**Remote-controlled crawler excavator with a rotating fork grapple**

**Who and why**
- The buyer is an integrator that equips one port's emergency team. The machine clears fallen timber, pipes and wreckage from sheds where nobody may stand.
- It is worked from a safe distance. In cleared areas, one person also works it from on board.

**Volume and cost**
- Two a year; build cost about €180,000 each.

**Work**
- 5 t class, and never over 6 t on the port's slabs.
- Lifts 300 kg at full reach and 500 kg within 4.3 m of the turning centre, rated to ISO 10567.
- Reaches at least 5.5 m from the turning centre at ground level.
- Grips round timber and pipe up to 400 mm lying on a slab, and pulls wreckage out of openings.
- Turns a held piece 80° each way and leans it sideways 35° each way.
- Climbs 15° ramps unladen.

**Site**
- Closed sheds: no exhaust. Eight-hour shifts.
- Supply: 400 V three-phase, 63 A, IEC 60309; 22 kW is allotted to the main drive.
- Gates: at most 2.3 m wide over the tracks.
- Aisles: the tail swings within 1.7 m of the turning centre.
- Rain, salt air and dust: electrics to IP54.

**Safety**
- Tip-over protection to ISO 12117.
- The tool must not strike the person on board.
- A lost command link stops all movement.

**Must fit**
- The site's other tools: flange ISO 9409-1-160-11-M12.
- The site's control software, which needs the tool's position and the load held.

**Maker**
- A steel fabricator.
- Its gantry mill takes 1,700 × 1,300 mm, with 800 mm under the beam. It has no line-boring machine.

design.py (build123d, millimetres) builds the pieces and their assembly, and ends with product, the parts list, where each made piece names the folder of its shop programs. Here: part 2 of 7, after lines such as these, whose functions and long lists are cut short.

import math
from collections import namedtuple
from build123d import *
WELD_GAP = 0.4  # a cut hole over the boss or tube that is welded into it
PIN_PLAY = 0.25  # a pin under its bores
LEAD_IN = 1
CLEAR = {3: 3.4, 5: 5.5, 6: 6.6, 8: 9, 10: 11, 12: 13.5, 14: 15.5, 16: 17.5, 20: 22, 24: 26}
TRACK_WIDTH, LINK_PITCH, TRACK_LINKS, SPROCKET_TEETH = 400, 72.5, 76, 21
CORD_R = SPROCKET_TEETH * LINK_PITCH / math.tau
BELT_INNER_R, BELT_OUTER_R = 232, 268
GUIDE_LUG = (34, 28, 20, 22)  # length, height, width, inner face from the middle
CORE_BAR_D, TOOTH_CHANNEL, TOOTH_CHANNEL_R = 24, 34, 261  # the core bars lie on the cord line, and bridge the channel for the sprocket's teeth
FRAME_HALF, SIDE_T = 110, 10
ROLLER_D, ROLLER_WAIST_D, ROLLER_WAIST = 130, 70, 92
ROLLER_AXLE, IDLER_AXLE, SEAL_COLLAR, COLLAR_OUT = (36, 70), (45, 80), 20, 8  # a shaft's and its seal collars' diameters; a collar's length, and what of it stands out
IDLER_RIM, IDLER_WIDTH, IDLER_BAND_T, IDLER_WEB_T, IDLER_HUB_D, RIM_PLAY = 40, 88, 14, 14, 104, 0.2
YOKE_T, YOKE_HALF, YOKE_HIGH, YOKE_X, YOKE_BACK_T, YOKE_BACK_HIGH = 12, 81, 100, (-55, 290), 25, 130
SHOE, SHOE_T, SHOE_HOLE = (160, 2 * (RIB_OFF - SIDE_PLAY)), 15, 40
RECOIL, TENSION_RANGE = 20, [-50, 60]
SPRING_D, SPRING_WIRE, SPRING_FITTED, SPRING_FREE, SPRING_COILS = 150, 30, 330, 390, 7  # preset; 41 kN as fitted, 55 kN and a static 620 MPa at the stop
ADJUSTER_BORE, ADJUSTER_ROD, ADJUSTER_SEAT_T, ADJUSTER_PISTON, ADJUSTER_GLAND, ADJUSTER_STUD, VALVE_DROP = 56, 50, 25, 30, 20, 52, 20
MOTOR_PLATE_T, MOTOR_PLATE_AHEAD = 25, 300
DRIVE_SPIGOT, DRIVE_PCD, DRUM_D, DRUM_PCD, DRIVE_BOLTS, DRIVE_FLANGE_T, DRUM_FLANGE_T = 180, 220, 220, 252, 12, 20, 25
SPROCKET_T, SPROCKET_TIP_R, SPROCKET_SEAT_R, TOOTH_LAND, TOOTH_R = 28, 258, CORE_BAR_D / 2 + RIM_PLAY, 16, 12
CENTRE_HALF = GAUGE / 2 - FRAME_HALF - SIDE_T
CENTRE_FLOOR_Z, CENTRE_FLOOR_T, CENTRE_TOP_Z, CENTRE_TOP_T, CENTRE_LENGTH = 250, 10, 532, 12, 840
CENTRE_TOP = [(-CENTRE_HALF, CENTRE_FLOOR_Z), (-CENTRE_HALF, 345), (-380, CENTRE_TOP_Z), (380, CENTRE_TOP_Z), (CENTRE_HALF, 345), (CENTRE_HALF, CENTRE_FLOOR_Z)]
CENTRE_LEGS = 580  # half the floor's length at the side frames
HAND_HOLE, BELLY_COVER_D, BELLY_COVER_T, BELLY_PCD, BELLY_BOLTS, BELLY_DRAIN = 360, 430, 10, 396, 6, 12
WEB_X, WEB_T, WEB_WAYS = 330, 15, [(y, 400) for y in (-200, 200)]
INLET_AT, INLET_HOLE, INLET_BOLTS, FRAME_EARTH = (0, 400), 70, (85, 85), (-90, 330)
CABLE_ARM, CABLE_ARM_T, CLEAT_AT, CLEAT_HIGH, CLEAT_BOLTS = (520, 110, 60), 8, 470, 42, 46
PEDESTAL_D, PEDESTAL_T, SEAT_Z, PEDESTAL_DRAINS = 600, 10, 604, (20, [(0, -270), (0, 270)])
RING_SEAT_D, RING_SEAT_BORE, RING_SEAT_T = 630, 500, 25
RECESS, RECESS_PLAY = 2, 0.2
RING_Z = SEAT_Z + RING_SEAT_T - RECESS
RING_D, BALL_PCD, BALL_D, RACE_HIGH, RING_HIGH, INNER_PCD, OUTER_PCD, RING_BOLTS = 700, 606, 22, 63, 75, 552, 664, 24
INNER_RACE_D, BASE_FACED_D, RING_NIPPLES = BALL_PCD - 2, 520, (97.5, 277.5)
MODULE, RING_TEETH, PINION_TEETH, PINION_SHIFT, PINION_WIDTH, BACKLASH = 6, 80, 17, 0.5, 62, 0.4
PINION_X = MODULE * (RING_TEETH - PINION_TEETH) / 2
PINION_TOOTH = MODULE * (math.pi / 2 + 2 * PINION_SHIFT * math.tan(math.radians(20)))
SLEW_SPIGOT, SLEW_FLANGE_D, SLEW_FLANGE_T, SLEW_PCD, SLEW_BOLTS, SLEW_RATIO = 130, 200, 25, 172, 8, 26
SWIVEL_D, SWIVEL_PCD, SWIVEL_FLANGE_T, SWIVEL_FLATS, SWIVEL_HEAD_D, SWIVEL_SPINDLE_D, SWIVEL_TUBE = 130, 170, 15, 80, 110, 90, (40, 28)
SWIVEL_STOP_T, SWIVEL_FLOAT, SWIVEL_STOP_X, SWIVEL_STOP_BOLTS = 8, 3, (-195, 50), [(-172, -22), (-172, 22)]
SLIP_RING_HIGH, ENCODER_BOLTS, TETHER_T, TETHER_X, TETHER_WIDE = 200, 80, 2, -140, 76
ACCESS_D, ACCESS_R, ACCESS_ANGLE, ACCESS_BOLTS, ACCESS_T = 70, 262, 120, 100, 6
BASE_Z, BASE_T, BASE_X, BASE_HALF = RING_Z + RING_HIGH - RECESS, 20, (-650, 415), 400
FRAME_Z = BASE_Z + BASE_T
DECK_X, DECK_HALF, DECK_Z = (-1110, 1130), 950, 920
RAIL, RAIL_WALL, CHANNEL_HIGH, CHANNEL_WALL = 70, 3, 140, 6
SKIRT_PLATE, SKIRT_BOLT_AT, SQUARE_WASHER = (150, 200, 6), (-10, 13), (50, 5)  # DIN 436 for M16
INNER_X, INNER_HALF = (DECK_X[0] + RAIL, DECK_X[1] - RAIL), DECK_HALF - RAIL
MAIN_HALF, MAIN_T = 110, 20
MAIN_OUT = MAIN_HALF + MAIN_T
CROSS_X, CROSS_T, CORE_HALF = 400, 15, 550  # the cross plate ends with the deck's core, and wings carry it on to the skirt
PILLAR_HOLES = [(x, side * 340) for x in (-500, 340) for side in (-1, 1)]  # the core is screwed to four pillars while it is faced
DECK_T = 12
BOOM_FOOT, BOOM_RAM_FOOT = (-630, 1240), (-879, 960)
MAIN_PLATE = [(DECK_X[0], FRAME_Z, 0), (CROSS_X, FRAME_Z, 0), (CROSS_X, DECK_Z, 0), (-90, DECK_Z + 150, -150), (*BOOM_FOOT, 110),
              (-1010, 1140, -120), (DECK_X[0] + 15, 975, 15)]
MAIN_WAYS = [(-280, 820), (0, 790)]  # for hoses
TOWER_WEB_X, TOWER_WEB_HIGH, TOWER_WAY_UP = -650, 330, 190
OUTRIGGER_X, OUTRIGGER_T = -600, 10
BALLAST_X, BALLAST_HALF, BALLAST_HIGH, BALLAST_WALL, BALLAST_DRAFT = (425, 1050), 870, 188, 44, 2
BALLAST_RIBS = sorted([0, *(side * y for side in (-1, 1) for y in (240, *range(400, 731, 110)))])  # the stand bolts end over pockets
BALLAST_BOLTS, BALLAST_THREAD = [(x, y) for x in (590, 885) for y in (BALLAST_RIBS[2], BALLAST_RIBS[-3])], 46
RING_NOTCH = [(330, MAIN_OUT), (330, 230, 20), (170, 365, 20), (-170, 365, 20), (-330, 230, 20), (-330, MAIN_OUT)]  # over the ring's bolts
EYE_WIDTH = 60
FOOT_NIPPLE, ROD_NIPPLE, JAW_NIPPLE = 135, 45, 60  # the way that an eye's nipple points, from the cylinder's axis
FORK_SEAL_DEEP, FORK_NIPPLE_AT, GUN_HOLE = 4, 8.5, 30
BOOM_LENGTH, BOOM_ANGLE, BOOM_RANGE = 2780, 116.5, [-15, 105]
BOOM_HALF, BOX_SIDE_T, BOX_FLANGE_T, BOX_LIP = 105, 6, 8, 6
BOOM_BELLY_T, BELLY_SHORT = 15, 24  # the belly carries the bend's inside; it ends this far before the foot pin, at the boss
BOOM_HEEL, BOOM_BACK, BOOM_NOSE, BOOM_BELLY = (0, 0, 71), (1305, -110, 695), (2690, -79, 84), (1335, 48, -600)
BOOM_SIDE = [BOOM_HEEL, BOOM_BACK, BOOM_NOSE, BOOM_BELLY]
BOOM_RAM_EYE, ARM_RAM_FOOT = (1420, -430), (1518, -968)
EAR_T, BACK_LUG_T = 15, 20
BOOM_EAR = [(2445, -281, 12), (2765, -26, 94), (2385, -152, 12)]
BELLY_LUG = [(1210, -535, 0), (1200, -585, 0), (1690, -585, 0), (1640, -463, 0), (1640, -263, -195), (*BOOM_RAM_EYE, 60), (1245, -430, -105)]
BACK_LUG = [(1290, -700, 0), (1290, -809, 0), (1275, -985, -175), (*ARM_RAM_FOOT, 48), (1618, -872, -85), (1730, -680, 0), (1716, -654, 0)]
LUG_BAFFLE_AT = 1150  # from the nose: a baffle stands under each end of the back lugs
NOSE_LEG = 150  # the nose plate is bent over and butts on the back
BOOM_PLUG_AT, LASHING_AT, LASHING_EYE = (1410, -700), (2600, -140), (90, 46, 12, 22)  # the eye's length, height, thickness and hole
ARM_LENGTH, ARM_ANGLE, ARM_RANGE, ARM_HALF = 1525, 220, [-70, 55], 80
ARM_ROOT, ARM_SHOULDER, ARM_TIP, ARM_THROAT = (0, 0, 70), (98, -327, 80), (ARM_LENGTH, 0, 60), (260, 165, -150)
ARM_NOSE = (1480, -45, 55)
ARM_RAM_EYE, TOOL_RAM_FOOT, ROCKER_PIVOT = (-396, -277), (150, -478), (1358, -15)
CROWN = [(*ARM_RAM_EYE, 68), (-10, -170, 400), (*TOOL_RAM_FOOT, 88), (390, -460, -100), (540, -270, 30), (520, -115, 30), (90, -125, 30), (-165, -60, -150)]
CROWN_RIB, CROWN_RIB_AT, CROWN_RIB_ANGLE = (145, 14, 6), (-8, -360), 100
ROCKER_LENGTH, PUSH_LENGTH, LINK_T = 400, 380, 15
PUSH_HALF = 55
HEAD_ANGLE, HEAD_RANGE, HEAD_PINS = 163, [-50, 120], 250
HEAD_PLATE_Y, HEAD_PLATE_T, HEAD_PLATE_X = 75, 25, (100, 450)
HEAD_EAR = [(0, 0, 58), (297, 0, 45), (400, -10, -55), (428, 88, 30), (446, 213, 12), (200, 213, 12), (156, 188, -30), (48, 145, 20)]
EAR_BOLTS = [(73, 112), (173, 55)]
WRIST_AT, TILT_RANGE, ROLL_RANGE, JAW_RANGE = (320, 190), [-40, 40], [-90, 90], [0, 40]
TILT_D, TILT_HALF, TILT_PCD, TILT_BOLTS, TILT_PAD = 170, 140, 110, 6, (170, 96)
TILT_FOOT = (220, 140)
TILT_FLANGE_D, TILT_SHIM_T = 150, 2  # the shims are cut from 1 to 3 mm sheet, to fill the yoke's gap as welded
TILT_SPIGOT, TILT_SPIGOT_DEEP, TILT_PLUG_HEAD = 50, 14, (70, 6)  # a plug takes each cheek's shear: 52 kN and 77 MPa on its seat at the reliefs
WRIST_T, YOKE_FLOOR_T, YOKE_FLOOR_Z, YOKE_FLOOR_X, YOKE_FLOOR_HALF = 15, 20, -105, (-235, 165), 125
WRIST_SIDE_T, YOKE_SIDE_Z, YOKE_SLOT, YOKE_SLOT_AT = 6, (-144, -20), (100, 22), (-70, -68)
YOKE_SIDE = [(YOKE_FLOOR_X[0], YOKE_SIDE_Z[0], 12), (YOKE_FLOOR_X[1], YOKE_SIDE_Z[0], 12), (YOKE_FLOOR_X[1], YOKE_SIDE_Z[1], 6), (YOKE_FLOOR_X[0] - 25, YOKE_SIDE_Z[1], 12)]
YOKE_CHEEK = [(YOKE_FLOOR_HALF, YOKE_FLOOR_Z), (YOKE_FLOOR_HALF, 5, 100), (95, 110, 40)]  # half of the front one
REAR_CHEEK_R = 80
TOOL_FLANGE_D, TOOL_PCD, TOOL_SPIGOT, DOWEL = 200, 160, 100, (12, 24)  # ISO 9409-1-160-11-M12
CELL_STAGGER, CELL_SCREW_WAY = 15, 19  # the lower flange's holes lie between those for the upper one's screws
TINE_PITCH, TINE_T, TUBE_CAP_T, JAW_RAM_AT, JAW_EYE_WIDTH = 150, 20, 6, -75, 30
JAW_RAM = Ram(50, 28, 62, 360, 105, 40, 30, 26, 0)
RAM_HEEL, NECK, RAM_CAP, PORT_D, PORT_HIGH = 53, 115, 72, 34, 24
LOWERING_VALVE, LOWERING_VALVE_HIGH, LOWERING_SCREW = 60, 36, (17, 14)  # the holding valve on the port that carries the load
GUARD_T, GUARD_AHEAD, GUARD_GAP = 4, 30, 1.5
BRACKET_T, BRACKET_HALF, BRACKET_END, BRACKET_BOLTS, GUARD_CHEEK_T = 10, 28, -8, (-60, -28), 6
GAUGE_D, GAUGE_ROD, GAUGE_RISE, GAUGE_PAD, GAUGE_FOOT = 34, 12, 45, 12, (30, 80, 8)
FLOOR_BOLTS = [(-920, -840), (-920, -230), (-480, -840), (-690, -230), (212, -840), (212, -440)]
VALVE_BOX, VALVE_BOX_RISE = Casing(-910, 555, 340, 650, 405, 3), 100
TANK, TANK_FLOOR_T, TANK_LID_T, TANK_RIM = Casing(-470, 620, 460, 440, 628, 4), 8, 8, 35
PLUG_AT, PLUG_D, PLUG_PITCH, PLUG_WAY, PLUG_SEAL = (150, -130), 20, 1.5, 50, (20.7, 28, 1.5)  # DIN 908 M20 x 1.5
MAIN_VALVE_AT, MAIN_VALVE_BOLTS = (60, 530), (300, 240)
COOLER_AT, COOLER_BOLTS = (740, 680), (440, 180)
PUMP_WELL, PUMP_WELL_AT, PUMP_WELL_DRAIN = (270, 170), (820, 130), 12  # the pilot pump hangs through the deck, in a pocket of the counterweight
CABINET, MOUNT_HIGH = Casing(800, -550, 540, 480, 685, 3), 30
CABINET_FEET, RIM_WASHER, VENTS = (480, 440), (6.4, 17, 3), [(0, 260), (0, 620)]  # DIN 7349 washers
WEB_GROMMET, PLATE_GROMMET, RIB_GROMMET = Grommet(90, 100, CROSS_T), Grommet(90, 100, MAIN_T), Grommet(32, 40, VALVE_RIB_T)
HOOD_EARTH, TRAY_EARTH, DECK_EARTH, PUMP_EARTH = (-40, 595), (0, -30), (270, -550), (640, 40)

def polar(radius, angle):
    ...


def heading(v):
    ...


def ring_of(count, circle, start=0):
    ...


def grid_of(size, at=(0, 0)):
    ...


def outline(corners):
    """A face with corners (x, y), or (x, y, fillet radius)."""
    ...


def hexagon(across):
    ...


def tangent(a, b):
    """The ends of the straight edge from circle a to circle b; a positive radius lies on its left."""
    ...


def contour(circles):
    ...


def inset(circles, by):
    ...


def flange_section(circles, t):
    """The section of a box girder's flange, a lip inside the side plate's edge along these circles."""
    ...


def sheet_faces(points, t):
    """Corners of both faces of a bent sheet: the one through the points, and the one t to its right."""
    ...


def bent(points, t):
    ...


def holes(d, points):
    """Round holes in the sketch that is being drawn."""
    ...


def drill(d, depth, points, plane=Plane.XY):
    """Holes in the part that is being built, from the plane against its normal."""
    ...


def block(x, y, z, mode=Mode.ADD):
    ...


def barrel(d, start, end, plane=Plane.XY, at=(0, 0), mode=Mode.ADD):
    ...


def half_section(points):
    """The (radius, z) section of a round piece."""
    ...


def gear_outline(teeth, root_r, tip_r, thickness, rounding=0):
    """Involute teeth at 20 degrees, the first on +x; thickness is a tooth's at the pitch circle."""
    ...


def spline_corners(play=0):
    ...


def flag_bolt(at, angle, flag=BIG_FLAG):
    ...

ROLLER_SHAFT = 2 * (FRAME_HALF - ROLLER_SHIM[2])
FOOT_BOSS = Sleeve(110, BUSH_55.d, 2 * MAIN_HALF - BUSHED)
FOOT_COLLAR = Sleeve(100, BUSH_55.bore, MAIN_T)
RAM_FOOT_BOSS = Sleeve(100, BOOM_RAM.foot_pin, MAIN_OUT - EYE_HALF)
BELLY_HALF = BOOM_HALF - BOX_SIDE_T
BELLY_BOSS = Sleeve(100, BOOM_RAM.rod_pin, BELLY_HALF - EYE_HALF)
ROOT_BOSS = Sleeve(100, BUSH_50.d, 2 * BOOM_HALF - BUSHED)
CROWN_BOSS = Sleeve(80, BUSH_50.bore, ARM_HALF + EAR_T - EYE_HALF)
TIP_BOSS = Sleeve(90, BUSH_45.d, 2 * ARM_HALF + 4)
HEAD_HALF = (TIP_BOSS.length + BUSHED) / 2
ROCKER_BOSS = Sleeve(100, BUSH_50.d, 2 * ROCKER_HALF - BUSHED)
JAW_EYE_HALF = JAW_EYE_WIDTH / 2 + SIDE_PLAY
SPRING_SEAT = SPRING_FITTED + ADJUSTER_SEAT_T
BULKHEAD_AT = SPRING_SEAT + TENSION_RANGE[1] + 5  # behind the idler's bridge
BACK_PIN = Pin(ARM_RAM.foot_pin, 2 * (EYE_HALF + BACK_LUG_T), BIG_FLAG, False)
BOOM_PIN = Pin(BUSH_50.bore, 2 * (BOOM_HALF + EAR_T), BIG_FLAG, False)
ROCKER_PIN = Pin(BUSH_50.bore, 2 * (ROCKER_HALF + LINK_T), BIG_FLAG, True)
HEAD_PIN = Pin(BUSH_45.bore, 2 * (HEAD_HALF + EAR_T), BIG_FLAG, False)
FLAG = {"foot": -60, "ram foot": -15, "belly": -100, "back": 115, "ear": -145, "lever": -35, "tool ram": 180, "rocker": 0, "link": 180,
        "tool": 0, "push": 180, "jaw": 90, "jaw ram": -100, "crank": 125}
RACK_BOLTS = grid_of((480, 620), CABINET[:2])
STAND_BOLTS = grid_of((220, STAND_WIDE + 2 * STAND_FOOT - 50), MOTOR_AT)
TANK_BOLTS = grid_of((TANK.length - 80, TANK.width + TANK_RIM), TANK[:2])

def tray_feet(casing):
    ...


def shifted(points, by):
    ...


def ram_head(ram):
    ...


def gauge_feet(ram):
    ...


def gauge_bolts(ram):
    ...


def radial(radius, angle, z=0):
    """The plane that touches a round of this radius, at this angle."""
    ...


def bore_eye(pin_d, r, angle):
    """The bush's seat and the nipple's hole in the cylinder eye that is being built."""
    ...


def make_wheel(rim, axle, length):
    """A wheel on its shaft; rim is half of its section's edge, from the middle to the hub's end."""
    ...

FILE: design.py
def make_roller():
    """Its two treads run on the track, on each side of the horns."""
    r, waist, end = ROLLER_D / 2, ROLLER_WAIST / 2, ROLLER_SHAFT / 2 - COLLAR_OUT
    return make_wheel([(ROLLER_WAIST_D / 2, waist, 3), (r, waist, 3), (r, end, 5)], ROLLER_AXLE, ROLLER_SHAFT)


def make_idler_disc():
    """Its middle rim carries the core bars between their horns, and its shoulders carry the horns."""
    rim, shoulder = CORD_R - CORE_BAR_D / 2 - RIM_PLAY, BELT_INNER_R + 1 - GUIDE_LUG[1] - RIM_PLAY
    band, hub, side, web = shoulder - IDLER_BAND_T, IDLER_HUB_D / 2, IDLER_WIDTH / 2, IDLER_WEB_T / 2
    return make_wheel([(rim, IDLER_RIM / 2, 5), (shoulder, IDLER_RIM / 2), (shoulder, side, 2), (band, side, 2), (band, web, 15), (hub, web, 15),
                       (hub, YOKE_HALF - COLLAR_OUT, 2)], IDLER_AXLE, 2 * YOKE_HALF)


def make_idler_fork():
    with BuildPart() as part:
        with BuildSketch():
            add(outline([(YOKE_X[0], -YOKE_HIGH / 2, 15), (YOKE_X[1], -YOKE_HIGH / 2), (YOKE_X[1], YOKE_HIGH / 2), (YOKE_X[0], YOKE_HIGH / 2, 15)]))
            holes(CLEAR[16], [(0, 0)])
        extrude(amount=YOKE_T)
    return part.part


def make_idler_shoe():
    with BuildPart() as part:
        with BuildSketch():
            RectangleRounded(*SHOE, 12)
            holes(SHOE_HOLE, [(0, 0)])  # for the bolt's head
        extrude(amount=SHOE_T)
    return part.part


def make_idler_bridge():
    with BuildPart() as part:
        with BuildSketch():
            Rectangle(2 * (YOKE_HALF + YOKE_T), YOKE_BACK_HIGH)
            holes(24.5, [(0, 0)])  # it slides on the tie rod
        extrude(amount=YOKE_BACK_T)
    return part.part


PISTON_AT = SPRING_SEAT - ADJUSTER_GLAND + TENSION_RANGE[0] - ADJUSTER_PISTON


def make_track_adjuster():
    """The grease barrel inside the spring, with its seat, valve and tie rod. The bridge meets its end at full recoil."""
    with BuildPart() as part:
        barrel(24, -ADJUSTER_STUD, RECOIL)
        barrel(SPRING_D - 2 * SPRING_WIRE - 4, RECOIL, SPRING_FITTED)
        barrel(SPRING_D, SPRING_FITTED, SPRING_SEAT)
        for d, reach in ((20, 96), (7, 106)):
            barrel(d, 0, reach, Plane.YZ, (0, SPRING_FITTED + ADJUSTER_SEAT_T / 2))
        barrel(ADJUSTER_BORE, PISTON_AT - TENSION_RANGE[1], SPRING_SEAT - ADJUSTER_GLAND, mode=Mode.SUBTRACT)
        barrel(ADJUSTER_ROD + 0.1, PISTON_AT, SPRING_SEAT, mode=Mode.SUBTRACT)
    return part.part


def make_adjuster_piston():
    with BuildPart() as part:
        barrel(ADJUSTER_BORE - 0.1, PISTON_AT, PISTON_AT + ADJUSTER_PISTON)
        barrel(ADJUSTER_ROD, PISTON_AT, BULKHEAD_AT)
        barrel(24, BULKHEAD_AT, BULKHEAD_AT + ADJUSTER_STUD)
    return part.part


def make_recoil_spring():
    with BuildPart() as part:
        with BuildSketch():
            Circle(SPRING_D / 2)
            holes(SPRING_D - 2 * SPRING_WIRE, [(0, 0)])
        extrude(amount=SPRING_FITTED)
    return part.part


DRIVE_SEAT = MOTOR_PLATE_T - FRAME_HALF  # the travel drive's z runs outward from the track's middle


def make_travel_motor():
    """The motor's case with its flange, bearing spindle and the fixed carrier of the output stage."""
    with BuildPart() as part:
        revolve(half_section([(0, -290), (70, -290), (84, -275), (84, -115), (DRIVE_SPIGOT / 2, -112), (DRIVE_SPIGOT / 2, DRIVE_SEAT), (124, DRIVE_SEAT),
                              (124, DRIVE_SEAT + DRIVE_FLANGE_T), (70, DRIVE_SEAT + DRIVE_FLANGE_T), (70, 45), (15.05, 45), (15.05, -110), (56, -110),
                              (56, -240), (0, -240)]), Axis.Z)
        for at in ring_of(3, 116):  # planets
            barrel(70, 45, 90, at=at)
        block((-45, 45), (-50, 50), (-320, -290))  # counterbalance valve
        drill(12, DRIVE_FLANGE_T, ring_of(DRIVE_BOLTS, DRIVE_PCD), Plane.XY.offset(DRIVE_SEAT + DRIVE_FLANGE_T))
    return part.part


def make_travel_rotor():
    """The piston block and brake disc on the sun gear's shaft."""
    with BuildPart() as part:
        revolve(half_section([(0, -239.5), (46, -239.5), (46, -190), (55, -190), (55, -175), (46, -175), (46, -110.5), (15, -110.5), (15, 92), (20, 92),
                              (20, 126), (0, 126)]), Axis.Z)
        drill(16, 60, ring_of(9, 68), Plane.XY.offset(-110.5))
    return part.part


def make_travel_drum():
    """The ring gear drum with its sprocket flange, first-stage planets and end cover."""
    seat = -SPROCKET_T / 2
    with BuildPart() as part:
        revolve(half_section([(70.05, -64.5), (100, -64.5), (100, seat - DRUM_FLANGE_T), (142, seat - DRUM_FLANGE_T), (142, seat), (DRUM_D / 2, seat),
                              (DRUM_D / 2, 140), (DRUM_D / 2 - 8, 148), (0, 148), (0, 130), (94, 130), (94, 44.5), (70.05, 44.5)]), Axis.Z)
        for at in ring_of(3, 114, 60):
            barrel(73, 95, 131, at=at)
        drill(12, DRUM_FLANGE_T, ring_of(DRIVE_BOLTS, DRUM_PCD), Plane.XY.offset(seat))
        drill(14, 4, ring_of(10, 180), Plane.XY.offset(148))  # the cover's sunk screws
    return part.part


def make_sprocket():
    """Each seat holds a core bar on the cord line, and the flanks open so that the bars come in and leave freely."""
    step, corner = 360 / SPROCKET_TEETH, SPROCKET_TIP_R - TOOTH_R
    land = math.degrees(TOOTH_LAND / 2 / corner)
    circles = [(*tuple(polar(at, k * step + angle - 90))[:2], r) for k in range(SPROCKET_TEETH)
               for at, angle, r in ((corner, -land, TOOTH_R), (corner, land, TOOTH_R), (CORD_R, step / 2, -SPROCKET_SEAT_R))]
    with BuildPart() as part:
        with BuildSketch():
            add(contour(circles))
            holes(DRUM_D + WELD_GAP, [(0, 0)])
            holes(CLEAR[12], ring_of(DRIVE_BOLTS, DRUM_PCD))
        extrude(amount=SPROCKET_T)
    return part.part


def make_centre_floor():
    with BuildPart() as part:
        with BuildSketch():
            half = [(CENTRE_LEGS, -CENTRE_HALF), (CENTRE_LEGS, 60 - CENTRE_HALF, 30), (CENTRE_LENGTH / 2 + 10, -330, 200), (CENTRE_LENGTH / 2 + 10, 330, 200),
                    (CENTRE_LEGS, CENTRE_HALF - 60, 30), (CENTRE_LEGS, CENTRE_HALF)]
            add(outline(half + [(-c[0], -c[1], *c[2:]) for c in half]))
            holes(HAND_HOLE, [(0, 0)])  # under the swivel
            holes(10, ring_of(BELLY_BOLTS, BELLY_PCD))
        extrude(amount=CENTRE_FLOOR_T)
    return part.part


def make_belly_cover():
    """It shuts the hand hole under the supply cable and the travel hoses. Its drain lies away from both."""
    return make_round_plate(BELLY_COVER_D, BELLY_COVER_T, (CLEAR[10], ring_of(BELLY_BOLTS, BELLY_PCD)), (BELLY_DRAIN, [(BELLY_DRAIN - HAND_HOLE / 2, 0)]))


def make_centre_top():
    with BuildPart() as part:
        extrude(Plane.YZ * bent(CENTRE_TOP, CENTRE_TOP_T), CENTRE_LENGTH / 2, both=True)
        drill(SWIVEL_D + 1, CENTRE_TOP_T, [(0, 0)], Plane.XY.offset(CENTRE_TOP_Z))
        drill(12, CENTRE_TOP_T, ring_of(4, SWIVEL_PCD, 45), Plane.XY.offset(CENTRE_TOP_Z))
        drill(PEDESTAL_DRAINS[0], CENTRE_TOP_T, PEDESTAL_DRAINS[1], Plane.XY.offset(CENTRE_TOP_Z))
    return part.part


def make_centre_web():
    with BuildPart() as part:
        with BuildSketch():
            add(outline([(x, y, r and r + 15) for x, y, r in sheet_faces(CENTRE_TOP, CENTRE_TOP_T)[1]]))
            holes(WEB_GROMMET.hole, WEB_WAYS)
            holes(INLET_HOLE, [INLET_AT])
            holes(6, grid_of(INLET_BOLTS, INLET_AT))
            holes(8, [FRAME_EARTH])
        extrude(amount=WEB_T)
    return part.part


def make_cable_arm():
    """It takes the trailing cable's pull off the plug, and leads the cable out between the tracks."""
    length, wide, high = CABLE_ARM
    with BuildPart() as part:
        extrude(Plane.YZ * bent([(-wide / 2, 0), (-wide / 2, high), (wide / 2, high), (wide / 2, 0)], CABLE_ARM_T), length)
        drill(8, CABLE_ARM_T, shifted(ring_of(2, CLEAT_BOLTS, 90), (CLEAT_AT, 0)), Plane.XY.offset(high))
    return part.part


def make_cable_cleat():
    """Both halves, as they sit on the cable."""
    with BuildPart() as part:
        with BuildSketch():
            RectangleRounded(50, CLEAT_BOLTS + 20, 6)
            holes(CLEAR[8], ring_of(2, CLEAT_BOLTS, 90))
        extrude(amount=CLEAT_HIGH)
        barrel(26, -25, 25, Plane.YZ, (0, CLEAT_HIGH / 2), Mode.SUBTRACT)
    return part.part


def make_pedestal():
    with BuildPart() as part:
        with BuildSketch():
            Circle(PEDESTAL_D / 2)
            holes(PEDESTAL_D - 2 * PEDESTAL_T, [(0, 0)])
        extrude(amount=SEAT_Z - CENTRE_TOP_Z)
    return part.part


def make_ring_seat(faced=True):
    with BuildPart() as part:
        with BuildSketch():
            Circle(RING_SEAT_D / 2)
            holes(RING_SEAT_BORE, [(0, 0)])
            holes(14, ring_of(RING_BOLTS, INNER_PCD))
        extrude(amount=RING_SEAT_T)
        if faced:
            drill(INNER_RACE_D + RECESS_PLAY, RECESS, [(0, 0)], Plane.XY.offset(RING_SEAT_T))
    return part.part


def make_inner_race():
    """The toothed race, with the row of balls as one bead."""
    pitch_r, ball_z = MODULE * RING_TEETH / 2, RING_HIGH / 2
    with BuildPart() as part:
        with BuildSketch():
            Circle(INNER_RACE_D / 2)
            add(gear_outline(RING_TEETH, pitch_r - (1 - PINION_SHIFT) * MODULE, pitch_r + (1.25 + PINION_SHIFT) * MODULE, PINION_TOOTH + BACKLASH), mode=Mode.SUBTRACT)
            holes(CLEAR[14], ring_of(RING_BOLTS, INNER_PCD))
        extrude(amount=RACE_HIGH)
        revolve(Plane.XZ * Pos(BALL_PCD / 2, ball_z) * hexagon(BALL_D), Axis.Z)
    return part.part


def make_outer_race():
    with BuildPart() as part:
        barrel(RING_D, RING_HIGH - RACE_HIGH, RING_HIGH)
        barrel(BALL_PCD - 1.8, 0, RING_HIGH, mode=Mode.SUBTRACT)
        revolve(Plane.XZ * Pos(BALL_PCD / 2, RING_HIGH / 2) * hexagon(BALL_D + 0.2), Axis.Z, mode=Mode.SUBTRACT)
        drill(14, 35, ring_of(RING_BOLTS, OUTER_PCD), Plane.XY.offset(RING_HIGH))
        for angle in RING_NIPPLES:
            drill(6, (RING_D - BALL_PCD) / 2, [(0, 0)], radial(RING_D / 2, angle, RING_HIGH / 2))
    return part.part


def make_slew_pinion():
    """Its teeth are shifted outward, and it passes through the drive's hole in the base plate."""
    root_r, tip_r = (MODULE * (PINION_TEETH / 2 + PINION_SHIFT + k) for k in (-1.25, 1))
    with BuildPart() as part:
        with BuildSketch():
            add(gear_outline(PINION_TEETH, root_r, tip_r, PINION_TOOTH - BACKLASH, MODULE / 3))
            add(outline(spline_corners()), mode=Mode.SUBTRACT)
        extrude(amount=PINION_WIDTH)
    return part.part


PINION_TOP = RING_Z + RACE_HIGH - FRAME_Z  # the slew drive's z starts on the base plate


def make_slew_housing():
    """Reducer case, ring gear and the piston motor with its brake and relief valves."""
    with BuildPart() as part:
        revolve(half_section([(30.05, -BASE_T), (SLEW_SPIGOT / 2, -BASE_T), (SLEW_SPIGOT / 2, 0), (SLEW_FLANGE_D / 2, 0), (SLEW_FLANGE_D / 2, SLEW_FLANGE_T),
                              (70, SLEW_FLANGE_T), (70, 190), (62, 200), (62, 330), (0, 330), (0, 305), (46, 305), (46, 200), (12.05, 200), (12.05, 180),
                              (60, 180), (60, 80), (30.05, 80)]), Axis.Z)
        block((-45, 45), (-55, 55), (330, 375))
        drill(CLEAR[12], SLEW_FLANGE_T, ring_of(SLEW_BOLTS, SLEW_PCD, 22.5), Plane.XY.offset(SLEW_FLANGE_T))
    return part.part


def make_slew_shaft():
    """The splined output shaft with its carrier and planets."""
    end = PINION_TOP - PINION_WIDTH + 1
    with BuildPart() as part:
        extrude(Pos(0, 0, end) * outline(spline_corners(0.2)), PINION_WIDTH - 1)
        barrel(60, PINION_TOP, 81)
        barrel(70, PINION_TOP + 4, -BASE_T - 0.5)
        barrel(112, 80.5, 105)
        for at in ring_of(3, 72):
            barrel(46, 105, 175, at=at)
        drill(12, 26, [(0, 0)], Plane((0, 0, end), z_dir=(0, 0, -1)))
    return part.part


def make_slew_rotor():
    with BuildPart() as part:
        barrel(24, 106, 201)
        barrel(88, 200.5, 304.5)
        drill(14, 60, ring_of(9, 62), Plane.XY.offset(304.5))
    return part.part


SWIVEL_NECK = BASE_Z - 10 - CENTRE_TOP_Z
SWIVEL_TOP = SWIVEL_NECK + 130


def make_swivel_body():
    """Its centre tube brings the supply cable up to four slip rings, and carries the encoder's disc."""
    tube, way_up = SWIVEL_TUBE
    with BuildPart() as part:
        barrel(SWIVEL_D, -130, SWIVEL_NECK)
        barrel(SWIVEL_PCD + 30, 0, SWIVEL_FLANGE_T)
        barrel(SWIVEL_SPINDLE_D + 0.1, -100, SWIVEL_NECK, mode=Mode.SUBTRACT)
        barrel(SWIVEL_SPINDLE_D + 16, -112, -100, mode=Mode.SUBTRACT)
        barrel(tube, -130, SWIVEL_TOP + SLIP_RING_HIGH - 24)
        for k in range(4):
            barrel(70, SWIVEL_TOP + 30 + 30 * k, SWIVEL_TOP + 46 + 30 * k)
        barrel(84, SWIVEL_TOP + 160, SWIVEL_TOP + 163)
        barrel(way_up, -130, SWIVEL_TOP + 140, mode=Mode.SUBTRACT)
        drill(CLEAR[12], SWIVEL_FLANGE_T, ring_of(4, SWIVEL_PCD, 45), Plane.XY.offset(SWIVEL_FLANGE_T))
    return part.part


def make_swivel_spindle():
    """Its head has two flats for the torque stop."""
    r = SWIVEL_SPINDLE_D / 2
    with BuildPart() as part:
        barrel(SWIVEL_SPINDLE_D + 14, -111.5, -100.5)
        barrel(SWIVEL_SPINDLE_D, -101, SWIVEL_NECK + 1)
        for z in range(-80, 130, 35):  # oil grooves
            revolve(half_section([(r - 5, z), (r + 1, z), (r + 1, z + 12), (r - 5, z + 12)]), Axis.Z, mode=Mode.SUBTRACT)
        barrel(SWIVEL_HEAD_D, SWIVEL_NECK + 0.5, SWIVEL_TOP)
        barrel(SWIVEL_TUBE[0] + 1, -112, SWIVEL_TOP, mode=Mode.SUBTRACT)
        for side in (-1, 1):
            block((-60, 60), (side * SWIVEL_FLATS / 2, side * 60), (SWIVEL_NECK + 20, SWIVEL_TOP), Mode.SUBTRACT)
    return part.part


def make_slew_encoder():
    """The case of the slip ring's brushes and the encoder's head. It runs on the swivel's centre tube."""
    with BuildPart() as part:
        barrel(SWIVEL_D, 0.5, SLIP_RING_HIGH)
        barrel(SWIVEL_D - 16, 16, SLIP_RING_HIGH - 20, mode=Mode.SUBTRACT)
        barrel(SWIVEL_TUBE[0] + 0.1, 0, 16, mode=Mode.SUBTRACT)
        drill(6, 16, ring_of(2, ENCODER_BOLTS), Plane.XY.offset(SLIP_RING_HIGH))
    return part.part


def make_swivel_stop():
    """A loose fork, which turns the spindle and doesn't push it sideways."""
    (rear, front), half, gap = SWIVEL_STOP_X, 65, (SWIVEL_FLATS + SWIVEL_FLOAT) / 2
    with BuildPart() as part:
        with BuildSketch():
            side = [(rear, half, 12), (front, half, 8), (front, gap, 8), (-SWIVEL_HEAD_D / 2 - 2 * SWIVEL_FLOAT, gap, 8)]
            add(outline(side + [(x, -y, r) for x, y, r in side[::-1]]))
            holes(CLEAR[12], SWIVEL_STOP_BOLTS)
        extrude(amount=SWIVEL_STOP_T)
    return part.part


TETHER_HIGH = CENTRE_TOP_Z + SWIVEL_TOP + SLIP_RING_HIGH - FRAME_Z - SWIVEL_STOP_T


def make_encoder_tether():
    """It holds the encoder to the deck without the fork's play, and gives toward the axis."""
    top = TETHER_HIGH + TETHER_T
    with BuildPart() as part:
        section = bent([(SWIVEL_STOP_X[0], TETHER_T), (TETHER_X, TETHER_T), (TETHER_X, top), (ENCODER_BOLTS / 2 + 15, top)], TETHER_T)
        extrude(Plane.XZ * section, TETHER_WIDE / 2, both=True)
        drill(CLEAR[12], TETHER_T, SWIVEL_STOP_BOLTS, Plane.XY.offset(TETHER_T))
        drill(CLEAR[6], TETHER_T, ring_of(2, ENCODER_BOLTS), Plane.XY.offset(top))
    return part.part


# ======== Deck

ACCESS_AT = tuple(polar(ACCESS_R, ACCESS_ANGLE))[:2]


def make_base_plate(faced=True):
    """As the deck is slewed, the access hole passes over each inner bolt of the ring and over its teeth."""
    with BuildPart() as part:
        with BuildSketch():
            add(outline([(BASE_X[0], -BASE_HALF, 40), (BASE_X[1], -BASE_HALF), (BASE_X[1], BASE_HALF), (BASE_X[0], BASE_HALF, 40)]))
            holes(SWIVEL_D + 10, [(0, 0)])
            holes(SLEW_SPIGOT + (RECESS_PLAY if faced else -2 * RECESS), [(PINION_X, 0)])
            holes(CLEAR[14], ring_of(RING_BOLTS, OUTER_PCD))
            holes(12, shifted(ring_of(SLEW_BOLTS, SLEW_PCD, 22.5), (PINION_X, 0)) + SWIVEL_STOP_BOLTS)
            holes(ACCESS_D, [ACCESS_AT])
            holes(CLEAR[12], PILLAR_HOLES)
            holes(8, shifted(ring_of(2, ACCESS_BOLTS, ACCESS_ANGLE + 90), ACCESS_AT))
        extrude(amount=BASE_T)
        if faced:
            with BuildSketch():
                Circle((RING_D + RECESS_PLAY) / 2)
                holes(BASE_FACED_D, [(0, 0)])
            extrude(amount=RECESS, mode=Mode.SUBTRACT)
    return part.part


def make_access_cover():
    with BuildPart() as part:
        with BuildSketch():
            add(contour([(-ACCESS_BOLTS / 2, 0, 13), (0, 0, ACCESS_D / 2 + 7), (ACCESS_BOLTS / 2, 0, 13), (0, 0, ACCESS_D / 2 + 7)]))
            holes(CLEAR[8], ring_of(2, ACCESS_BOLTS))
        extrude(amount=ACCESS_T)
    return part.part


def make_main_plate():
    with BuildPart() as part:
        with BuildSketch():
            add(contour(MAIN_PLATE))
            holes(FOOT_COLLAR.d + WELD_GAP, [BOOM_FOOT])
            holes(RAM_FOOT_BOSS.d + WELD_GAP, [BOOM_RAM_FOOT])
            holes(12, [flag_bolt(BOOM_FOOT, FLAG["foot"]), flag_bolt(BOOM_RAM_FOOT, FLAG["ram foot"])])
            holes(PLATE_GROMMET.hole, MAIN_WAYS)
        extrude(amount=MAIN_T)
    return part.part


def make_tower_web():
    with BuildPart() as part:
        with BuildSketch():
            Rectangle(2 * MAIN_HALF, TOWER_WEB_HIGH, align=(Align.CENTER, Align.MIN))
            holes(WEB_GROMMET.hole, [(0, TOWER_WAY_UP)])  # for the boom cylinder's hoses
        extrude(amount=CROSS_T)
    return part.part


def make_outrigger():
    with BuildPart() as part:
        with BuildSketch():
            Rectangle(INNER_HALF - MAIN_OUT, DECK_Z - DECK_T - FRAME_Z)
            holes(90, [(-220, 0), (0, 0), (220, 0)])
        extrude(amount=OUTRIGGER_T)
    return part.part


def make_cross_plate(length):
    with BuildPart() as part:
        with BuildSketch():
            Rectangle(length, BALLAST_HIGH, align=(Align.CENTER, Align.MIN))
        extrude(amount=CROSS_T)
    return part.part


def make_skirt(length, channel, mitres):
    """A length of the deck's edge, with z pointing outward: the top tube, or the channel under it."""
    wide, wall = (CHANNEL_HIGH, CHANNEL_WALL) if channel else (RAIL, RAIL_WALL)
    with BuildPart() as part:
        with BuildSketch(Plane.YZ.offset(-RAIL)):
            if channel:
                Rectangle(wide, RAIL, align=(Align.CENTER, Align.MIN))
                with Locations((0, wall)):
                    Rectangle(wide - 2 * wall, RAIL, align=(Align.CENTER, Align.MIN), mode=Mode.SUBTRACT)
            else:
                with Locations((0, RAIL / 2)):
                    RectangleRounded(wide, RAIL, 2 * wall)
                    RectangleRounded(wide - 2 * wall, RAIL - 2 * wall, wall, mode=Mode.SUBTRACT)
        extrude(amount=length + 2 * RAIL)
        extrude(Plane.XZ * outline([(0, 0), (length, 0), (length + RAIL, RAIL), (-RAIL * (mitres == 2), RAIL)]), wide, both=True, mode=Mode.INTERSECT)
    return part.part


def make_skirt_plate(bolted=False):
    with BuildPart() as part:
        with BuildSketch():
            RectangleRounded(*SKIRT_PLATE[:2], 6)
            if bolted:
                holes(CLEAR[16], [SKIRT_BOLT_AT])
        extrude(amount=SKIRT_PLATE[2])
    return part.part


def deck_outline(side):
    corners = [(INNER_X[0], MAIN_OUT), (INNER_X[0], INNER_HALF), (CROSS_X, INNER_HALF), (CROSS_X, MAIN_OUT), *RING_NOTCH]
    return outline([(c[0], side * c[1], *c[2:]) for c in corners])


def make_left_deck():
    with BuildPart() as part:
        with BuildSketch():
            add(deck_outline(-1))
            holes(12, FLOOR_BOLTS)
            holes(8, [DECK_EARTH])
        extrude(amount=DECK_T)
    return part.part

def make_right_deck():
    with BuildPart() as part:
        with BuildSketch():
            add(deck_outline(1))
            holes(12, shifted(tray_feet(VALVE_BOX), VALVE_BOX[:2]))
            holes(10, TANK_BOLTS + grid_of(MAIN_VALVE_BOLTS, MAIN_VALVE_AT))
            holes(PLUG_WAY, shifted([PLUG_AT], TANK[:2]))
        extrude(amount=DECK_T)
    return part.part


def make_rear_deck():
    with BuildPart() as part:
        with BuildSketch():
            add(outline([(CROSS_X, -INNER_HALF), (INNER_X[1], -INNER_HALF), (INNER_X[1], INNER_HALF), (CROSS_X, INNER_HALF)]))
            holes(CLEAR[20], BALLAST_BOLTS)
            holes(10, RACK_BOLTS + grid_of(COOLER_BOLTS, COOLER_AT))
            holes(12, STAND_BOLTS)
            holes(8, grid_of(CABINET_FEET, CABINET[:2]) + [PUMP_EARTH])
            with Locations(PUMP_WELL_AT):
                RectangleRounded(*PUMP_WELL, 40, mode=Mode.SUBTRACT)
        extrude(amount=DECK_T)
    return part.part


def make_counterweight(tapped=True):
    """A ribbed iron tray that hangs under the rear deck."""
    length, end = BALLAST_X[1] - BALLAST_X[0], BALLAST_HALF - BALLAST_WALL / 2 - 10
    bays = zip([-end, *BALLAST_RIBS], [*BALLAST_RIBS, end])
    with BuildPart() as part:
        with BuildSketch():
            RectangleRounded(length, 2 * BALLAST_HALF, 30)
        extrude(amount=-BALLAST_HIGH, taper=BALLAST_DRAFT)
        with BuildSketch():
            for low, high in bays:
                with Locations((0, (low + high) / 2)):
                    RectangleRounded(length - 2 * BALLAST_WALL - 10, high - low - BALLAST_WALL, 30)
        extrude(amount=BALLAST_WALL - BALLAST_HIGH, taper=BALLAST_DRAFT, mode=Mode.SUBTRACT)
        fillet([e for e in part.edges() if e.center().Z < -1 and e.bounding_box().size.Z < 1], 15)
        if tapped:
            drill(20, BALLAST_THREAD, shifted(BALLAST_BOLTS, (-sum(BALLAST_X) / 2, 0)))
            drill(PUMP_WELL_DRAIN, BALLAST_HIGH, shifted([PUMP_WELL_AT], (-sum(BALLAST_X) / 2, 0)))
    return part.part


# ======== Boom and arm

def make_boom_side():
    with BuildPart() as part:
        with BuildSketch():
            add(contour(BOOM_SIDE))
            holes(FOOT_BOSS.d + WELD_GAP, [(0, 0)])
            holes(ROOT_BOSS.d, [(BOOM_LENGTH, 0)])  # the arm's bush bears on the ear
            holes(10, [BOOM_PLUG_AT])  # it vents the box for welding, and is then plugged
        extrude(amount=BOX_SIDE_T)
    return part.part


def make_box_flange(circles, half, t=BOX_FLANGE_T):
    with BuildPart() as part:
        extrude(flange_section(circles, t), half - BOX_SIDE_T, both=True)
    return part.part


def make_boom_back():
    end = Vector(*BOOM_NOSE[:2]) - polar(NOSE_LEG, BACK_SLOPE)
    return make_box_flange([BOOM_HEEL, BOOM_BACK, (end.X, end.Y, BOOM_NOSE[2])], BOOM_HALF)


def make_boom_belly():
    bend, heel = tangent(BOOM_BELLY, BOOM_HEEL)
    end = polar(BELLY_SHORT, heading(bend - heel))
    return make_box_flange([BOOM_NOSE, BOOM_BELLY, (end.X, end.Y, BOOM_HEEL[2])], BOOM_HALF, BOOM_BELLY_T)


BOX_INSET, BELLY_INSET = BOX_LIP + BOX_FLANGE_T, BOX_LIP + BOOM_BELLY_T
BAFFLE_Y = (BOOM_BACK[1] - BOOM_BACK[2] + BOX_INSET, BOOM_BELLY[1] + BOOM_BELLY[2] - BELLY_INSET - WELD_GAP)
BACK_SLOPE, BELLY_SLOPE = (heading(b - a) for a, b in (tangent(BOOM_BACK, BOOM_NOSE), tangent(BOOM_NOSE, BOOM_BELLY)[::-1]))
BOOM_TAPER = math.radians(BACK_SLOPE - BELLY_SLOPE)
NOSE_DEEP = BOOM_NOSE[2] - BOX_INSET + (BOOM_NOSE[2] - BELLY_INSET) / math.cos(BOOM_TAPER)
LUG_BAFFLE_DEEP = math.floor(NOSE_DEEP + LUG_BAFFLE_AT * math.tan(BOOM_TAPER))


def make_boom_nose():
    """It shuts the box as near to the arm as the arm's swing allows."""
    with BuildPart() as part:
        extrude(bent([(-NOSE_LEG, 0), (-BOX_FLANGE_T, 0), (-BOX_FLANGE_T, NOSE_DEEP)], BOX_FLANGE_T), BELLY_HALF, both=True)
    return part.part


def make_baffle(deep):
    with BuildPart() as part:
        with BuildSketch():
            Rectangle(deep, 2 * (BOOM_HALF - BOX_SIDE_T))
            holes(10, [(0, 0)])  # vent
        extrude(amount=BOX_FLANGE_T)
    return part.part


def make_boom_ear():
    with BuildPart() as part:
        with BuildSketch():
            add(contour(BOOM_EAR))
            holes(BOOM_PIN.d, [(BOOM_LENGTH, 0)])
            holes(12, [flag_bolt((BOOM_LENGTH, 0), FLAG["ear"])])
        extrude(amount=EAR_T)
    return part.part


def make_lashing_eye():
    length, high, t, hole = LASHING_EYE
    with BuildPart() as part:
        with BuildSketch():
            add(contour([(-length / 2, 0, 0), (length / 2, 0, 0), (0, high / 2 + 1, high / 2 - 1)]))
            holes(hole, [(0, high / 2)])
        extrude(amount=t)
    return part.part


def make_belly_lug():
    """It stands on the belly against the side plate's lip, so that the cylinder's thrust goes straight into the side."""
    with BuildPart() as part:
        with BuildSketch():
            add(contour(BELLY_LUG))
            add(contour(inset(BOOM_SIDE, BOX_LIP)), mode=Mode.SUBTRACT)
            holes(BELLY_BOSS.d + WELD_GAP, [BOOM_RAM_EYE])
            holes(12, [flag_bolt(BOOM_RAM_EYE, FLAG["belly"])])
        extrude(amount=EAR_T)
    return part.part


def make_back_lug():
    with BuildPart() as part:
        with BuildSketch():
            add(contour(BACK_LUG))
            add(contour(inset(BOOM_SIDE, BOX_LIP)), mode=Mode.SUBTRACT)
            holes(BACK_PIN.d, [ARM_RAM_FOOT])
            holes(12, [flag_bolt(ARM_RAM_FOOT, FLAG["back"])])
        extrude(amount=BACK_LUG_T)
    return part.part


GUIDE, GUIDE_FOOT, GUIDE_SLOT, GUIDE_PITCH, LINER_T = (50, 148, 12), 30, 30, 32, 2
GUIDE_EYES = [(0, 26 + k * GUIDE_PITCH) for k in range(4)]


def guide_slot(wide):
    return Pos(0, (GUIDE_EYES[0][1] + GUIDE_EYES[-1][1]) / 2) * SlotCenterToCenter(GUIDE_EYES[-1][1] - GUIDE_EYES[0][1], wide, rotation=90, mode=Mode.PRIVATE)


def make_guide_liner():
    """Rubber edge trim round the slot, in which the hoses slide."""
    t, (way, seat, lip) = GUIDE[2], [guide_slot(GUIDE_SLOT + k * 2 * LINER_T) for k in (-1, 0, 1)]
    with BuildPart() as part:
        extrude(seat, t)
        for z in (-LINER_T, t):
            extrude(Pos(0, 0, z) * lip, LINER_T)
        extrude(Pos(0, 0, -LINER_T) * way, t + 2 * LINER_T, mode=Mode.SUBTRACT)
    return part.part


def make_hose_guide():
    (wide, high, t), slot = GUIDE, guide_slot(GUIDE_SLOT)
    with BuildPart() as part:
        with BuildSketch():
            half = [(GUIDE_FOOT / 2, 0), (GUIDE_FOOT / 2, BOX_LIP), (wide / 2, BOX_LIP + 10), (wide / 2, high, 15)]  # the foot stands inside the boom's lip
            add(outline(half + [(-c[0], *c[1:]) for c in half[::-1]]))
            add(slot, mode=Mode.SUBTRACT)
        extrude(amount=t)
    return part.part


def make_arm_side():
    with BuildPart() as part:
        with BuildSketch():
            add(contour([ARM_ROOT, ARM_SHOULDER, ARM_NOSE, ARM_TIP, ARM_THROAT]))
            holes(ROOT_BOSS.d + WELD_GAP, [(0, 0)])
            holes(ROCKER_BOSS.d + WELD_GAP, [ROCKER_PIVOT])
            holes(TIP_BOSS.d + WELD_GAP, [(ARM_LENGTH, 0)])
        extrude(amount=BOX_SIDE_T)
    return part.part


ARM_BACK_LINE = tangent(ARM_SHOULDER, ARM_NOSE)
ROCKER_NIPPLE = heading(ARM_BACK_LINE[1] - ARM_BACK_LINE[0]) - 90
ROCKER_DEEP = (ARM_BACK_LINE[0] - Vector(*ROCKER_PIVOT)).dot(polar(1, ROCKER_NIPPLE))


def make_arm_back():
    """The grease gun reaches the rocker's boss through its hole."""
    with BuildPart() as part:
        add(make_box_flange([ARM_ROOT, ARM_SHOULDER, ARM_NOSE], ARM_HALF))
        drill(GUN_HOLE, ROCKER_DEEP, [(0, 0)], Plane(Pos(*ROCKER_PIVOT) * radial(ROCKER_DEEP, ROCKER_NIPPLE).location))
    return part.part


def make_arm_belly():
    return make_box_flange([ARM_TIP, ARM_THROAT, ARM_ROOT], ARM_HALF)


def make_crown_plate():
    with BuildPart() as part:
        with BuildSketch():
            add(contour(CROWN))
            holes(CROWN_BOSS.d + WELD_GAP, [ARM_RAM_EYE, TOOL_RAM_FOOT])
            holes(12, [flag_bolt(ARM_RAM_EYE, FLAG["lever"]), flag_bolt(TOOL_RAM_FOOT, FLAG["tool ram"])])
        extrude(amount=EAR_T)
    return part.part


def make_crown_rib():
    with BuildPart() as part:
        with BuildSketch():
            RectangleRounded(*CROWN_RIB[:2], 4)
        extrude(amount=CROWN_RIB[2])
    return part.part


def make_rocker():
    ends = [(0, 0), (ROCKER_LENGTH, 0)]
    with BuildPart() as part:
        with BuildSketch():
            add(contour([(*ends[0], 48), (ROCKER_LENGTH / 2, -428, -400), (*ends[1], 48), (ROCKER_LENGTH / 2, 428, -400)]))
            holes(ROCKER_PIN.d, ends)
            holes(12, [flag_bolt(ends[0], FLAG["rocker"]), flag_bolt(ends[1], FLAG["link"])])
        extrude(amount=LINK_T)
    return part.part


def make_push_plate():
    with BuildPart() as part:
        with BuildSketch():
            add(contour([(0, 0, 58), (PUSH_LENGTH / 2, -338, -300), (PUSH_LENGTH, 0, 58), (PUSH_LENGTH / 2, 338, -300)]))
            holes(TIP_BOSS.d + WELD_GAP, [(0, 0), (PUSH_LENGTH, 0)])
        extrude(amount=LINK_T)
    return part.part


def make_push_web():
    with BuildPart() as part:
        with BuildSketch():
            Rectangle(PUSH_LENGTH - 170, 2 * PUSH_HALF)
        extrude(amount=BOX_FLANGE_T)
    return part.part


# ======== Cylinders, their stroke gauges and guards

def ram_room(ram):
    """The length of the piston, and where the gland begins."""
    piston = (ram_head(ram) - RAM_CAP - ram.stroke) / 2
    return piston, RAM_CAP + piston + ram.stroke


def ram_ports(ram):
    return RAM_CAP + 25, ram_head(ram) - 70


def make_ram_barrel(ram, guard):
    """It is ordered with pads for the gauge, and two horns that back the guard against a knock. Pilot oil, or its screw, opens a lowering valve."""
    head, gland = ram_head(ram), ram_room(ram)[1]
    top, wide = guard.offset - GUARD_T - GUARD_GAP, guard.width / 2 - GUARD_T - GUARD_GAP
    with BuildPart() as part:
        barrel(ram.tube, RAM_HEEL, head, Plane.YZ)
        for side in (-1, 1):
            horn = [(10, side * 22), (10, side * ram.tube / 2), (guard.offset - guard.deep + 10, side * wide), (top, side * wide, 6), (top, side * 22)]
            extrude(Plane.YZ.offset(head - 36) * outline(horn), 12)
        barrel(ram.tube + 12, head - 50, head - 10, Plane.YZ)
        barrel(2 * ram.eye_r, -EYE_WIDTH / 2, EYE_WIDTH / 2)
        block((0, RAM_HEEL + 1), (-32, 32), (-EYE_WIDTH / 2, EYE_WIDTH / 2))
        for x in ram_ports(ram):
            barrel(PORT_D, ram.port_side * (ram.tube / 2 + PORT_HIGH), 0, at=(x, 0))
        if ram.lowering_port is not None:
            x, half, (across, long) = ram_ports(ram)[ram.lowering_port], LOWERING_VALVE / 2, LOWERING_SCREW
            block((x - half, x + half), (-half, half), (0, ram.port_side * (ram.tube / 2 + LOWERING_VALVE_HIGH)))
            extrude(Plane((x, half, ram.port_side * (ram.tube + LOWERING_VALVE_HIGH) / 2), (1, 0, 0), (0, 1, 0)) * hexagon(across), long)
        for x in gauge_feet(ram):
            block((x - GAUGE_FOOT[0] / 2, x + GAUGE_FOOT[0] / 2), (0, ram.tube / 2 + GAUGE_PAD), (-GAUGE_FOOT[1] / 2, GAUGE_FOOT[1] / 2))
        barrel(ram.bore, RAM_CAP, gland, Plane.YZ, mode=Mode.SUBTRACT)
        barrel(ram.rod + 0.1, gland, head, Plane.YZ, mode=Mode.SUBTRACT)
        bore_eye(ram.foot_pin, ram.eye_r, FOOT_NIPPLE)
        drill(8, 16, gauge_bolts(ram), Plane((0, ram.tube / 2 + GAUGE_PAD, 0), (1, 0, 0), (0, 1, 0)))
    return part.part


def make_ram_rod(ram):
    """Piston and chromed rod, measured back from the rod's pin."""
    with BuildPart() as part:
        barrel(ram.bore - 0.1, RAM_CAP - ram.closed, RAM_CAP - ram.closed + ram_room(ram)[0], Plane.YZ)
        barrel(ram.rod, RAM_CAP - ram.closed + 1, -NECK, Plane.YZ)
    return part.part


def make_ram_eye(ram):
    """The rod's eye, with a pad for the guard."""
    with BuildPart() as part:
        with BuildSketch():
            add(contour([(-NECK, -32, 0), (0, 0, ram.eye_r), (-NECK, ram.eye_r, 0)]))
        extrude(amount=EYE_WIDTH / 2, both=True)
        bore_eye(ram.rod_pin, ram.eye_r, ROD_NIPPLE)
        drill(12, 22, [(x, 0) for x in BRACKET_BOLTS], Plane((0, ram.eye_r, 0), (1, 0, 0), (0, 1, 0)))
    return part.part


def make_gauge_body(ram):
    axis_y, head, seat = ram.tube / 2 + GAUGE_RISE, ram_head(ram), ram.tube / 2 + GAUGE_PAD
    wide, long, t = GAUGE_FOOT
    with BuildPart() as part:
        barrel(GAUGE_D, head - ram.stroke - 110, head - 4, Plane.YZ, (axis_y, 0))
        for x in gauge_feet(ram):
            block((x - wide / 2, x + wide / 2), (seat, seat + t), (-long / 2, long / 2))
            block((x - wide / 2, x + wide / 2), (seat, axis_y), (-10, 10))
        barrel(GAUGE_ROD + 0.2, head - ram.stroke - 70, head, Plane.YZ, (axis_y, 0), Mode.SUBTRACT)
        drill(CLEAR[8], t, gauge_bolts(ram), Plane((0, seat + t, 0), (1, 0, 0), (0, 1, 0)))
    return part.part


def make_gauge_rod(ram):
    with BuildPart() as part:
        barrel(GAUGE_ROD, -ram.stroke - 60, 0)
        barrel(10, 0, BRACKET_T)
    return part.part


def make_guard(guard):
    half, top = guard.width / 2, guard.offset
    with BuildPart() as part:
        section = bent([(top - guard.deep, half), (top, half), (top, -half), (top - guard.deep, -half)], GUARD_T)
        extrude(Plane.YZ.offset(GUARD_AHEAD) * section, -guard.length)
        tail, low = GUARD_AHEAD - guard.length, top - guard.deep
        extrude(outline([(tail, low), (tail + guard.taper, low), (tail, top - 16)]), guard.width, both=True, mode=Mode.SUBTRACT)
        drill(28, GUARD_T, [(x, 0) for x in BRACKET_BOLTS], Plane((0, top, 0), (1, 0, 0), (0, 1, 0)))  # for the socket wrench
    return part.part


def make_guard_bracket(ram, guard):
    with BuildPart() as part:
        extrude(bent([(BRACKET_END, ram.eye_r), (-NECK, ram.eye_r), (-NECK, guard.offset - GUARD_T)], BRACKET_T), BRACKET_HALF, both=True)
        drill(CLEAR[12], BRACKET_T, [(x, 0) for x in BRACKET_BOLTS], Plane((0, ram.eye_r + BRACKET_T, 0), (1, 0, 0), (0, 1, 0)))
        drill(10, BRACKET_T, [(ram.tube / 2 + GAUGE_RISE, 0)], Plane.YZ.offset(BRACKET_T - NECK))
    return part.part


def make_guard_cheek(ram, guard):
    with BuildPart() as part:
        extrude(outline([(-NECK, ram.eye_r, 10), (BRACKET_END, ram.eye_r), (BRACKET_END, guard.offset - GUARD_T), (-NECK, guard.offset - GUARD_T)]), GUARD_CHEEK_T)
    return part.part


JAW_FOOT_R, JAW_RAM_HEAD, JAW_CAP, JAW_PISTON = 32, 220, 45, 30
JAW_PORTS, JAW_PORT_Y = (JAW_CAP + 10, JAW_RAM_HEAD - 55), JAW_RAM.tube / 2 + 10


def make_jaw_barrel():
    ram = JAW_RAM
    with BuildPart() as part:
        barrel(ram.tube, JAW_FOOT_R + 1, JAW_RAM_HEAD, Plane.YZ)
        barrel(ram.tube + 8, JAW_RAM_HEAD - 35, JAW_RAM_HEAD - 5, Plane.YZ)
        barrel(2 * JAW_FOOT_R, -JAW_EYE_WIDTH / 2, JAW_EYE_WIDTH / 2)
        block((0, JAW_FOOT_R + 2), (-18, 18), (-JAW_EYE_WIDTH / 2, JAW_EYE_WIDTH / 2))
        for x in JAW_PORTS:
            barrel(22, -JAW_PORT_Y, 0, Plane.XZ, (x, 0))
        barrel(ram.bore, JAW_CAP, JAW_CAP + JAW_PISTON + ram.stroke, Plane.YZ, mode=Mode.SUBTRACT)
        barrel(ram.rod + 0.1, JAW_CAP, JAW_RAM_HEAD, Plane.YZ, mode=Mode.SUBTRACT)
        bore_eye(ram.foot_pin, JAW_FOOT_R, 180 - JAW_NIPPLE)
    return part.part


def make_jaw_rod():
    ram = JAW_RAM
    with BuildPart() as part:
        barrel(ram.bore - 0.1, JAW_CAP - ram.closed, JAW_CAP + JAW_PISTON - ram.closed, Plane.YZ)
        barrel(ram.rod, JAW_CAP - ram.closed + 1, -20, Plane.YZ)
        barrel(2 * ram.eye_r, -JAW_EYE_WIDTH / 2, JAW_EYE_WIDTH / 2)
        bore_eye(ram.rod_pin, ram.eye_r, JAW_NIPPLE)
    return part.part


# ======== Wrist and grapple

PAD_Z = WRIST_AT[1] - HEAD_PLATE_Y - HEAD_PLATE_T
WRIST_VALVE_X, WRIST_VALVE_BOLTS = (-225, -175), [(-200, -50), (-200, 50)]
JAW_VALVE_AT, JAW_VALVE_BOLTS = (0, -355), (80, 162)
RIB_WAY = (36, JAW_VALVE_AT[1])  # for the hoses to a jaw's cylinder
DOWEL_AT, *TOOL_HOLES = ring_of(12, TOOL_PCD)
GRAPPLE_DOWEL_AT, *GRAPPLE_HOLES = ring_of(12, TOOL_PCD, CELL_STAGGER)
JAW_SENSOR_AT = (-28, 55)
CRANK_Z = (JAW_RAM_AT + JAW_EYE_HALF, JAW_RAM_AT - JAW_EYE_HALF - WRIST_T, JAW_EYE_HALF - JAW_RAM_AT)
TILT_SEAT, TILT_RECESS = TILT_HALF + TILT_SHIM_T, TILT_SPIGOT_DEEP + 2
TILT_PLUG_LONG = WRIST_T + TILT_SHIM_T + TILT_SPIGOT_DEEP


def make_head_ear():
    with BuildPart() as part:
        with BuildSketch():
            add(contour(HEAD_EAR))
            holes(HEAD_PIN.d, [(0, 0), (HEAD_PINS, 0)])
            holes(12, [flag_bolt((0, 0), FLAG["tool"]), flag_bolt((HEAD_PINS, 0), FLAG["push"]), *EAR_BOLTS])
        extrude(amount=EAR_T)
    return part.part


def make_head_plate():
    with BuildPart() as part:
        with BuildSketch():
            with Locations((sum(HEAD_PLATE_X) / 2 - WRIST_AT[0], 0)):
                Rectangle(HEAD_PLATE_X[1] - HEAD_PLATE_X[0], 2 * HEAD_HALF)
            holes(CLEAR[16], grid_of(TILT_PAD))
        extrude(amount=HEAD_PLATE_T)
    return part.part


def make_tilt_housing():
    with BuildPart() as part:
        barrel(TILT_D, 25 - TILT_HALF, TILT_HALF - 25, Plane.YZ)
        block(*[(-side / 2, side / 2) for side in TILT_FOOT], (40, PAD_Z))
        barrel(120, 60 - TILT_HALF, TILT_HALF - 60, Plane.YZ, mode=Mode.SUBTRACT)
        barrel(90.1, -TILT_HALF, TILT_HALF, Plane.YZ, mode=Mode.SUBTRACT)
        drill(16, 30, grid_of(TILT_PAD), Plane.XY.offset(PAD_Z))
    return part.part


def make_tilt_shaft():
    """The shaft with its helically splined piston and two end flanges."""
    with BuildPart() as part:
        barrel(90, -TILT_HALF, TILT_HALF, Plane.YZ)
        barrel(119, -45, 45, Plane.YZ)
        for side in (-1, 1):
            end = Plane((side * TILT_HALF, 0, 0), (0, 1, 0), (side, 0, 0))
            barrel(TILT_FLANGE_D, side * (TILT_HALF - 24.5), side * TILT_HALF, Plane.YZ)
            drill(12, 24, ring_of(TILT_BOLTS, TILT_PCD), end)
            drill(TILT_SPIGOT, TILT_RECESS, [(0, 0)], end)
            drill(12, TILT_RECESS + 24, [(0, 0)], end)
    return part.part


def make_tilt_shim():
    return make_round_plate(TILT_FLANGE_D, TILT_SHIM_T, (TILT_SPIGOT + 1, [(0, 0)]), (CLEAR[12], ring_of(TILT_BOLTS, TILT_PCD)))


def make_tilt_plug():
    """It passes through the cheek's bore into the tilt shaft's recess."""
    r, b, (head_d, head_t), n, c = (TILT_SPIGOT - PIN_PLAY) / 2, CLEAR[12] / 2, TILT_PLUG_HEAD, TILT_PLUG_LONG, LEAD_IN
    with BuildPart() as part:
        revolve(half_section([(b, -n), (r - c, -n), (r, c - n), (r, 0), (head_d / 2, 0), (head_d / 2, head_t - c), (head_d / 2 - c, head_t), (b, head_t)]), Axis.Z)
    return part.part


def make_yoke_cheek(front):
    """The front one shuts the wrist's box; the rear one is narrow, to swing between the head's ears."""
    with BuildPart() as part:
        with BuildSketch():
            if front:
                add(outline(YOKE_CHEEK + [(-c[0], *c[1:]) for c in YOKE_CHEEK[::-1]]))
            else:
                add(contour([(-REAR_CHEEK_R, YOKE_FLOOR_Z, 0), (REAR_CHEEK_R, YOKE_FLOOR_Z, 0), (0, 0, REAR_CHEEK_R)]))
            holes(CLEAR[12], ring_of(TILT_BOLTS, TILT_PCD))
            holes(TILT_SPIGOT, [(0, 0)])
        extrude(amount=WRIST_T)
    return part.part


def make_yoke_side():
    """It stiffens the floor and shields the valves; dirt is washed out through its slot."""
    with BuildPart() as part:
        with BuildSketch():
            add(outline(YOKE_SIDE))
            with Locations(YOKE_SLOT_AT):
                SlotOverall(*YOKE_SLOT, mode=Mode.SUBTRACT)
        extrude(amount=WRIST_SIDE_T)
    return part.part
